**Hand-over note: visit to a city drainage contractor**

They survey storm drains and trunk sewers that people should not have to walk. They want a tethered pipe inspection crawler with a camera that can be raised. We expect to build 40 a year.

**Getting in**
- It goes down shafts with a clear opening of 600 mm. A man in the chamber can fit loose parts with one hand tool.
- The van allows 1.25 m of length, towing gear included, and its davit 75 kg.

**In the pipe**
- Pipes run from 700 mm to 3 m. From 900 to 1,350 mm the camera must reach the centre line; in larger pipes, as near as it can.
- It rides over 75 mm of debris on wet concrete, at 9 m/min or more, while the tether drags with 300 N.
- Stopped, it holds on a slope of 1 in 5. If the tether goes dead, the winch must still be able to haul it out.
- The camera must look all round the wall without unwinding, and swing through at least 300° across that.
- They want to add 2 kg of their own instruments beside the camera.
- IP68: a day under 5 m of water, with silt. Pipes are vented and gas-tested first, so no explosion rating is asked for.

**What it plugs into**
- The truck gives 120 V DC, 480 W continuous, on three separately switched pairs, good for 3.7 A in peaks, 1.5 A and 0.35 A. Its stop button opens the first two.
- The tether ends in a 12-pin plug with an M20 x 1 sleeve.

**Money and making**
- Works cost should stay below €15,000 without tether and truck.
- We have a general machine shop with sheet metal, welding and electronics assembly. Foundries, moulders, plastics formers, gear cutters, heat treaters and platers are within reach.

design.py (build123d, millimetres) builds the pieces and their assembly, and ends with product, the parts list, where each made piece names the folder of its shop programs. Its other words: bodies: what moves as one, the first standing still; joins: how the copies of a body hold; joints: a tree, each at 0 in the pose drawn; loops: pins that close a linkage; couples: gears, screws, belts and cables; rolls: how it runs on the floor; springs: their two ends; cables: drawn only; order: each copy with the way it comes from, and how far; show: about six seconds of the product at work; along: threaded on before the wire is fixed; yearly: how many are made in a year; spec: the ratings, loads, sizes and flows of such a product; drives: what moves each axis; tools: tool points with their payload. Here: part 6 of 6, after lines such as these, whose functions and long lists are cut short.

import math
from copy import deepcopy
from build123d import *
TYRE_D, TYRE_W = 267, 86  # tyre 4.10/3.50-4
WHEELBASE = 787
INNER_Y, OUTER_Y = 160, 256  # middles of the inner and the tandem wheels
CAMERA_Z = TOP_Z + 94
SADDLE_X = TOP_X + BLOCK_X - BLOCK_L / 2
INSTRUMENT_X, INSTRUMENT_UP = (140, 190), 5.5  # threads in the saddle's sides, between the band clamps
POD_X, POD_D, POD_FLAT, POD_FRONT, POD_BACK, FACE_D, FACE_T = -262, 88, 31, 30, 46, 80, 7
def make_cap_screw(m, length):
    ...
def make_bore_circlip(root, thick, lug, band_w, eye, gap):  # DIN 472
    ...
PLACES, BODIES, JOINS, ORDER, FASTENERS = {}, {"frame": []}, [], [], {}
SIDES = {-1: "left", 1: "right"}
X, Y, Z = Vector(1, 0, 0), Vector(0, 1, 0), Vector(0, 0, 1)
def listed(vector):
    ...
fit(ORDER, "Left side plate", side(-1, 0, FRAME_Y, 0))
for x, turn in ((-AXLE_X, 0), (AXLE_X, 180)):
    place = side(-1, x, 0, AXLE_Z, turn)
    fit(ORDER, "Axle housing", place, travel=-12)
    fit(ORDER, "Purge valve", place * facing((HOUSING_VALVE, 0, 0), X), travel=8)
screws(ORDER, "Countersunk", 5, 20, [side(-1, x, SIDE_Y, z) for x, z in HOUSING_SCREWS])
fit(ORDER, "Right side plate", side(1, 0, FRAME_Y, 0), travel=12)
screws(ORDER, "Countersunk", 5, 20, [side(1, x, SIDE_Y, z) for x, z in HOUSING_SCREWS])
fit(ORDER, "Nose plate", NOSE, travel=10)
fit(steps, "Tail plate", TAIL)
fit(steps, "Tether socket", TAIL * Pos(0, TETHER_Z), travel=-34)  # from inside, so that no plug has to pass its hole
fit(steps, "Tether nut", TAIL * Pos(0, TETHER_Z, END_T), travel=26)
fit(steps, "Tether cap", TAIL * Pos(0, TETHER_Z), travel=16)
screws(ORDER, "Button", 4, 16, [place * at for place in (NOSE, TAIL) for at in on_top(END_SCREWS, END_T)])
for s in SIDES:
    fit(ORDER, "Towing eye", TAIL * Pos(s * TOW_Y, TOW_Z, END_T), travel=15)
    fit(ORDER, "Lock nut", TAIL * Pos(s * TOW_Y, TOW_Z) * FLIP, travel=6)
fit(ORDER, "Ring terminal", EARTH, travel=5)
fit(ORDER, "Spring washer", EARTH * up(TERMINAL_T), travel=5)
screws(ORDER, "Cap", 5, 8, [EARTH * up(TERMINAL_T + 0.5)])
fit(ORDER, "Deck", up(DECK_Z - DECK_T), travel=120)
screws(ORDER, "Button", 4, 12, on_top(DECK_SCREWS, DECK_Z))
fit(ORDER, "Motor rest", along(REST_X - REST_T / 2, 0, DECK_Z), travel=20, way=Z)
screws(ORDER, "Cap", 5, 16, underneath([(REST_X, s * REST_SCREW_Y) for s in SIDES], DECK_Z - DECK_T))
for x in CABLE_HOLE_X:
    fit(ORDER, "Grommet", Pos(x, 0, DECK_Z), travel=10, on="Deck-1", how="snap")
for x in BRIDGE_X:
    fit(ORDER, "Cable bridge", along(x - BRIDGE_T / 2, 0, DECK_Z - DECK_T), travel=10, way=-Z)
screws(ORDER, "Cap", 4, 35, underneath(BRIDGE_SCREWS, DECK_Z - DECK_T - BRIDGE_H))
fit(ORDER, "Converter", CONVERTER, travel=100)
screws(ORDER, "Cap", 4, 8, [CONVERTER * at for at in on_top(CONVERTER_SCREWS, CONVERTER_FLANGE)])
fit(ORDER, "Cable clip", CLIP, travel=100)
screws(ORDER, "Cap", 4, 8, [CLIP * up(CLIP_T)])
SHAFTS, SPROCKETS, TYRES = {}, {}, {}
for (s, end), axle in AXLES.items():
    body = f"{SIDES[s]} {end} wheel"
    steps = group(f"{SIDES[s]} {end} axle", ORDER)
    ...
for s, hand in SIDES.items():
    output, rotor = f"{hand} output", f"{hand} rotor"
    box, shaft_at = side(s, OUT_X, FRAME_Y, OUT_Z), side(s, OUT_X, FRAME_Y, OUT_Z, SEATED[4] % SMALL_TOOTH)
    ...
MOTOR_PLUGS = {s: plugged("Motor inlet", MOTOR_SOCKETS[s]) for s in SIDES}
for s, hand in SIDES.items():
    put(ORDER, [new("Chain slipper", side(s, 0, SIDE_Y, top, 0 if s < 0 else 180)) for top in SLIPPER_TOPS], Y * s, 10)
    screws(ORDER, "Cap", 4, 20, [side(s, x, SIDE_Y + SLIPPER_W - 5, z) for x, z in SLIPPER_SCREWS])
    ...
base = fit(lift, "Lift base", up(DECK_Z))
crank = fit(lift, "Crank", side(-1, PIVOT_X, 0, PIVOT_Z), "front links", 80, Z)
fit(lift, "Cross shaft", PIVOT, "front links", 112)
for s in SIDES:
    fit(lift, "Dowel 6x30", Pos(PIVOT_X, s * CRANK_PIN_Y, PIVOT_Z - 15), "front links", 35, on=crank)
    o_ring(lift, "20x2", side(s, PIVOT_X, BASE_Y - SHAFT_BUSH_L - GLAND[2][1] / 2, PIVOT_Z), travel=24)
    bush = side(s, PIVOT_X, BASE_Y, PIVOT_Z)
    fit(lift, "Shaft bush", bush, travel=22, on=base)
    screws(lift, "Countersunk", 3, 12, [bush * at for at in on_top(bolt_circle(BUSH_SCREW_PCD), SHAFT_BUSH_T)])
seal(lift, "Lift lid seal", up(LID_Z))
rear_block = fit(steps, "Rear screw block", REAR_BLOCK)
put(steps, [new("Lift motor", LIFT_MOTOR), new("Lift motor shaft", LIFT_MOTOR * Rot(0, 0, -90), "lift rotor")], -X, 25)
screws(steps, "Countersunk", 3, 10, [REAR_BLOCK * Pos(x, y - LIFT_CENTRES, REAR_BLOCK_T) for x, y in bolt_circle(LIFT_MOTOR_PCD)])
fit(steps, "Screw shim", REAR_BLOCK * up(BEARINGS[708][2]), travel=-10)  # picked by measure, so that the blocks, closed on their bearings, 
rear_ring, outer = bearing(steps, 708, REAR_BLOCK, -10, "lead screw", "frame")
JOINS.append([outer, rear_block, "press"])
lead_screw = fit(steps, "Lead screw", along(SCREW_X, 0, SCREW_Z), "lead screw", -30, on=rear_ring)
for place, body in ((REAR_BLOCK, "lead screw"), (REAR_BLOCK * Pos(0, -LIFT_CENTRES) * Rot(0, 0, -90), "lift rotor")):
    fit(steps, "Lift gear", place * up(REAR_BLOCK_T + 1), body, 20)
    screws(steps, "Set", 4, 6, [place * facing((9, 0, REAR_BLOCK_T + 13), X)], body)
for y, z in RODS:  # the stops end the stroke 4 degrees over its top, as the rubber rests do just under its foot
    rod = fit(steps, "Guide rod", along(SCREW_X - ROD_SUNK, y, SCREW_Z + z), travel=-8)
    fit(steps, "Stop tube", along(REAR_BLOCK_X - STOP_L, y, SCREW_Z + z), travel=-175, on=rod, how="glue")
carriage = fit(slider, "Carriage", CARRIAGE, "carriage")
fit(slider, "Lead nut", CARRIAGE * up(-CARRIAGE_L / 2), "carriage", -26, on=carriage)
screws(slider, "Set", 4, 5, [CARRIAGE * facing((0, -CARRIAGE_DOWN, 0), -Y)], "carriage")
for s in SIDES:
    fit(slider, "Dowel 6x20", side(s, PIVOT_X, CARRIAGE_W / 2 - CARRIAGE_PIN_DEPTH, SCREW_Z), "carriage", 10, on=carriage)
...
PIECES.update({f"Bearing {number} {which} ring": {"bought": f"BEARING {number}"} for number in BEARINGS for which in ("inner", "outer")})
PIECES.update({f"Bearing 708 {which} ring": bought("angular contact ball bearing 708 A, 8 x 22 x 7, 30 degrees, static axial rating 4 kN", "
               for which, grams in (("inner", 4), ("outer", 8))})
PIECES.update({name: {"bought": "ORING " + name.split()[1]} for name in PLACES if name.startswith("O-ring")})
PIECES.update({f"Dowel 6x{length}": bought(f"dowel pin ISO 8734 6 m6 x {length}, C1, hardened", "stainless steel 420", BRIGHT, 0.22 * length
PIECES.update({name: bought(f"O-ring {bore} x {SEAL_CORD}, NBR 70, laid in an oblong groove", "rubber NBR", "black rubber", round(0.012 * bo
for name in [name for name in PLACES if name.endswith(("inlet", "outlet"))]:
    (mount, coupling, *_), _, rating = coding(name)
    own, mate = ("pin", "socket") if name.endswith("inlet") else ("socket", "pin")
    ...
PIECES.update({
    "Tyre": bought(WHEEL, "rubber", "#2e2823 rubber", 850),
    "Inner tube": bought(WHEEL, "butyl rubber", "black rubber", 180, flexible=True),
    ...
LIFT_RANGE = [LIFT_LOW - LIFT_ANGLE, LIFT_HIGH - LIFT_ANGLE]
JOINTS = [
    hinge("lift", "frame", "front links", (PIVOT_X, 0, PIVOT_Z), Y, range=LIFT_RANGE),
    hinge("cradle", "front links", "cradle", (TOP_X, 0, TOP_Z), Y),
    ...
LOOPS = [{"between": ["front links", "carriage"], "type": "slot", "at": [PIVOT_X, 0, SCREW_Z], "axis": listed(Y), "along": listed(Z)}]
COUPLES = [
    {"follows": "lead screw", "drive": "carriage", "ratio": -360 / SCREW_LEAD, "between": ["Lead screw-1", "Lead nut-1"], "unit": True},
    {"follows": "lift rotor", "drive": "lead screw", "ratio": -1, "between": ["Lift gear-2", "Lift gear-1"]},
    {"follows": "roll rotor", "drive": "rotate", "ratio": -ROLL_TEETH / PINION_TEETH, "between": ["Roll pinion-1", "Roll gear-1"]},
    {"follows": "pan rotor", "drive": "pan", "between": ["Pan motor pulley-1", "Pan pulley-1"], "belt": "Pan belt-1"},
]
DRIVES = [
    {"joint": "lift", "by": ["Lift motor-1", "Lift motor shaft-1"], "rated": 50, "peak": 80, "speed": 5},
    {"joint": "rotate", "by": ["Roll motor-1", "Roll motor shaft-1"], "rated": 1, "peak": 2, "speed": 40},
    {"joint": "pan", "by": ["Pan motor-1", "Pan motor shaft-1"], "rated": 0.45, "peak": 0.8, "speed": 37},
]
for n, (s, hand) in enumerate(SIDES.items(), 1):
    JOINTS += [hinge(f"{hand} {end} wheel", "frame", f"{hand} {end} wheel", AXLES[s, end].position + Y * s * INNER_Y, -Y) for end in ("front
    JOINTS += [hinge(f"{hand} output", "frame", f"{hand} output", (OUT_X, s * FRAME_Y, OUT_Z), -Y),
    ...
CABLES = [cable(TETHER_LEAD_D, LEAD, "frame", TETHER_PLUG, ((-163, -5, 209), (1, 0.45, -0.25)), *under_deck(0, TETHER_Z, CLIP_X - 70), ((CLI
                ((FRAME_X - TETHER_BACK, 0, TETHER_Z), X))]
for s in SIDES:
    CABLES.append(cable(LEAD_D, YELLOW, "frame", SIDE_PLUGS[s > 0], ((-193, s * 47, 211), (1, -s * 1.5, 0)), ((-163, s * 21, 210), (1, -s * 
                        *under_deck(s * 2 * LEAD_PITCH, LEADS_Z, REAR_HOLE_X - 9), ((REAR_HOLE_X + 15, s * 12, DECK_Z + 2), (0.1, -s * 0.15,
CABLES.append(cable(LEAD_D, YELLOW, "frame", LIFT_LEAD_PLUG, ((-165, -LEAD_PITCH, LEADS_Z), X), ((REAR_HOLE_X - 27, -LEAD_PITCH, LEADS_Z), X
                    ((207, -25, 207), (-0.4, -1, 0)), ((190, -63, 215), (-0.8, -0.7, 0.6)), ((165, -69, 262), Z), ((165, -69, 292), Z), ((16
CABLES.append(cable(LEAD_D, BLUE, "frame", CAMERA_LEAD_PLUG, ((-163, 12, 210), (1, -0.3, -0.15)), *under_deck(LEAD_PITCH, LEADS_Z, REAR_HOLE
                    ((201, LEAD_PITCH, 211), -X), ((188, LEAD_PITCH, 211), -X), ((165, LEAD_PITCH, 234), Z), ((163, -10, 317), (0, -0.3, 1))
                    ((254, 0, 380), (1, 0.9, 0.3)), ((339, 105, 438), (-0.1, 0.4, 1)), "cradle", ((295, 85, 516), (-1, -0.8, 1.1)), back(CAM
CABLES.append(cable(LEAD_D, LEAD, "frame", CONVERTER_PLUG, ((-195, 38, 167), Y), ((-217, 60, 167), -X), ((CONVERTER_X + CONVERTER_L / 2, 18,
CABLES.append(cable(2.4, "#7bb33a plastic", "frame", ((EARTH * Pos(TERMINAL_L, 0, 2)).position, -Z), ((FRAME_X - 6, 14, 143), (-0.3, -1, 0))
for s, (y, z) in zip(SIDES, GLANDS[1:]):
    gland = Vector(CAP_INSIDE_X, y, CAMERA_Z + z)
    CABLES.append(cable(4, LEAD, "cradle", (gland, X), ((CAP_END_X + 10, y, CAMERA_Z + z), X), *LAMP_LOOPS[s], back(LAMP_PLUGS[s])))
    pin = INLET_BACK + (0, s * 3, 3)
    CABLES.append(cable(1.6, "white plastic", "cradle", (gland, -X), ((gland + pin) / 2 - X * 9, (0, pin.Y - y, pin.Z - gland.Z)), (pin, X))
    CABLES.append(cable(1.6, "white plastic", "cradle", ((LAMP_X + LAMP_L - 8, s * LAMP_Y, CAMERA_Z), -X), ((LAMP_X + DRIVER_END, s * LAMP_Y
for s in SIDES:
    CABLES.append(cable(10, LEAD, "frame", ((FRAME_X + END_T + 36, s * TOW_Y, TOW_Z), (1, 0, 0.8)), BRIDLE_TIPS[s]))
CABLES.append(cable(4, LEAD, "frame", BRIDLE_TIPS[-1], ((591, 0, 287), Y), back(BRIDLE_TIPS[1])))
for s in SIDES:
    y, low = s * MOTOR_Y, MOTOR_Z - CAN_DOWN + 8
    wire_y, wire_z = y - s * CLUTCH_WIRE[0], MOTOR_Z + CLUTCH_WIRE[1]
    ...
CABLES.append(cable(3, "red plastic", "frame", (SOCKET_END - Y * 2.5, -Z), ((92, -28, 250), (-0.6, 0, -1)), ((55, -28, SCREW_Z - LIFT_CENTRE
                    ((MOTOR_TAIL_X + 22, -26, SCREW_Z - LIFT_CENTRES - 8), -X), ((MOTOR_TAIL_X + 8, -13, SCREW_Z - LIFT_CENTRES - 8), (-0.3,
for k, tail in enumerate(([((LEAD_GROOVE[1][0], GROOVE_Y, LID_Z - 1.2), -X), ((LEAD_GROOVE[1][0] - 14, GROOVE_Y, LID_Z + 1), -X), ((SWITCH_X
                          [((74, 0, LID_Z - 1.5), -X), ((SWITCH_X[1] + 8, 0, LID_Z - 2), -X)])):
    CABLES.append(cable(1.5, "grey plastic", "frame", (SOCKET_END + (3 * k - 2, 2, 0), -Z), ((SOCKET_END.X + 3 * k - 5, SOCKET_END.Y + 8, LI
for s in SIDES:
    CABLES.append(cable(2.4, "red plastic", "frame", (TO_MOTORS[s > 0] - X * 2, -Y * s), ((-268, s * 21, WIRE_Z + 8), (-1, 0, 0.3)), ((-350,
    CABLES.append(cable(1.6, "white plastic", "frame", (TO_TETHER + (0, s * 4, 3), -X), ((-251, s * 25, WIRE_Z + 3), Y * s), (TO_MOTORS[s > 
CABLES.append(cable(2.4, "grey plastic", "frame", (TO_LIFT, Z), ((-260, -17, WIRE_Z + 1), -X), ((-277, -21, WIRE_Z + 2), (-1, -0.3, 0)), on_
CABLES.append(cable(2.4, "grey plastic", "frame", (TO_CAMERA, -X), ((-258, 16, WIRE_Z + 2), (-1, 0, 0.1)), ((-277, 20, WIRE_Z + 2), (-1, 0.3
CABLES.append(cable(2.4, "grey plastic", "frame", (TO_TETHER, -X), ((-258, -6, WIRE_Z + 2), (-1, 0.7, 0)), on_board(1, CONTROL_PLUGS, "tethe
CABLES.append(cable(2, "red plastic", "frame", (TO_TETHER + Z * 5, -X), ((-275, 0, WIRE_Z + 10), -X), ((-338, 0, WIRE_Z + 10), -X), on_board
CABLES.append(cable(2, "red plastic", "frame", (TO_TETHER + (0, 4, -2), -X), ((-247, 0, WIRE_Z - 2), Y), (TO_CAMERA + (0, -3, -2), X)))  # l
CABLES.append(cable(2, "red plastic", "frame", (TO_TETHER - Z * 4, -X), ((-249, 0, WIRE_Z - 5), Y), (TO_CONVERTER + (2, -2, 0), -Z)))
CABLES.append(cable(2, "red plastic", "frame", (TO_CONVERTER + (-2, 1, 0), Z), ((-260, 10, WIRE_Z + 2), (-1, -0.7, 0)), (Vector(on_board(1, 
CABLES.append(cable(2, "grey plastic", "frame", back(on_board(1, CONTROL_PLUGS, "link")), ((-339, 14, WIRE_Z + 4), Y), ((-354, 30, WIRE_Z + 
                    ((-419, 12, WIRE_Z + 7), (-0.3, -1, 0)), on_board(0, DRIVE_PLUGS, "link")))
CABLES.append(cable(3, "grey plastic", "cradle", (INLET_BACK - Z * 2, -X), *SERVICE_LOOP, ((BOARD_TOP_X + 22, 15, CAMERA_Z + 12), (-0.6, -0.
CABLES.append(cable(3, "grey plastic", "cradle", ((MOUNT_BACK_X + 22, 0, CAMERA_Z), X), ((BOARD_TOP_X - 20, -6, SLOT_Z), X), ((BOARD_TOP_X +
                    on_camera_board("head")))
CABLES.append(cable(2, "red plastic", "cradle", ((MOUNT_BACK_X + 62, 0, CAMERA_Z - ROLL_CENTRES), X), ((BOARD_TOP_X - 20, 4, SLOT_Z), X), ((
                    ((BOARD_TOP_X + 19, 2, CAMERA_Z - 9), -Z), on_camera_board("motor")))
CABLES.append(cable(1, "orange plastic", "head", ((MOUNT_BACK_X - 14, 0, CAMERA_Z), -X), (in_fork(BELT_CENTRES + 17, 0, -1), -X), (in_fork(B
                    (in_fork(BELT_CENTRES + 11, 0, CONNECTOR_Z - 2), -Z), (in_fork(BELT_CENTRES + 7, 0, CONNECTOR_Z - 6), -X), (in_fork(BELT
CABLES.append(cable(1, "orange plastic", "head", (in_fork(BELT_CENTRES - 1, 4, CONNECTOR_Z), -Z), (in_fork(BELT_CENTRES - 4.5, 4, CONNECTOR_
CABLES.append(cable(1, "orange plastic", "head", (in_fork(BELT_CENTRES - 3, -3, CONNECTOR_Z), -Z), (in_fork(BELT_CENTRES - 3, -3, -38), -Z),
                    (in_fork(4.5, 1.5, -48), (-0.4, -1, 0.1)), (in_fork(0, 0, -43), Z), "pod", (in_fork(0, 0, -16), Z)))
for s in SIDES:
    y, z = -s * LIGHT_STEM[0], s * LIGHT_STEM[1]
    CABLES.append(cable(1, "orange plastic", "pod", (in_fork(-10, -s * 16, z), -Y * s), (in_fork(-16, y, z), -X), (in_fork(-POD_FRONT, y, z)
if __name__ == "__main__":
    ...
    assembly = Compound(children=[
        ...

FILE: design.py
        *[place * piece for piece in [make_cap_screw(10, 100)] for place in PLACES["Cap screw M10x100"]],  # Cap screw M10x100
        *[place * piece for piece in [make_bore_circlip(20, 1, 4.1, 2.2, 2, 5)] for place in PLACES["Bore circlip 19"]],  # Bore circlip 19
    ])

product = {
    "name": "Large-pipe inspection crawler with camera lift",
    "yearly": 40,
    "pieces": PIECES,
    "bodies": BODIES,
    "joins": JOINS,
    "joints": JOINTS,
    "loops": LOOPS,
    "couples": COUPLES,
    "drives": DRIVES,
    "tools": [{"on": "Saddle-1", "at": [SADDLE_X + sum(INSTRUMENT_X) / 2, 0, CAMERA_Z], "payload_kg": 2},  # what the lift's rating of 8 kg leaves over camera and lamps
              {"on": "Pod-1", "at": [POD_X - POD_FRONT, 0, CAMERA_Z], "payload_kg": 0}],
    "rolls": {"along": listed(-X), "wheels": [[joint, *tyres] for joint, tyres in TYRES.items()]},
    "springs": [{"copy": f"Lift spring-{n}", "from": ["frame", listed(SPRING_ENDS[s][0])], "to": [f"{hand} rear link", listed(SPRING_ENDS[s][1])]} for n, (s, hand) in enumerate(SIDES.items(), 1)],
    "cables": CABLES,
    "order": ORDER,
    "show": [{"move": {"lift": LIFT_RANGE[0]}, "seconds": 1}, {"move": {"roll": 500}, "seconds": 1.5}, {"move": {"lift": LIFT_RANGE[1]}, "seconds": 1.5}, {"light": True, "seconds": 0.3},
             {"move": {"pan": 90}, "seconds": 0.7}, {"move": {"rotate": 360}, "seconds": 1.5}, {"move": {"pan": 0, "lift": 0}, "seconds": 0.7}],
    "spec": {"size": [WHEELBASE + TYRE_D, 2 * OUTER_Y + TYRE_W, None], "grams": 60000,
             "volts": 120, "watts": 480, "ip": 68, "mates": [["Tether socket-1", "M20x1"]]},
}
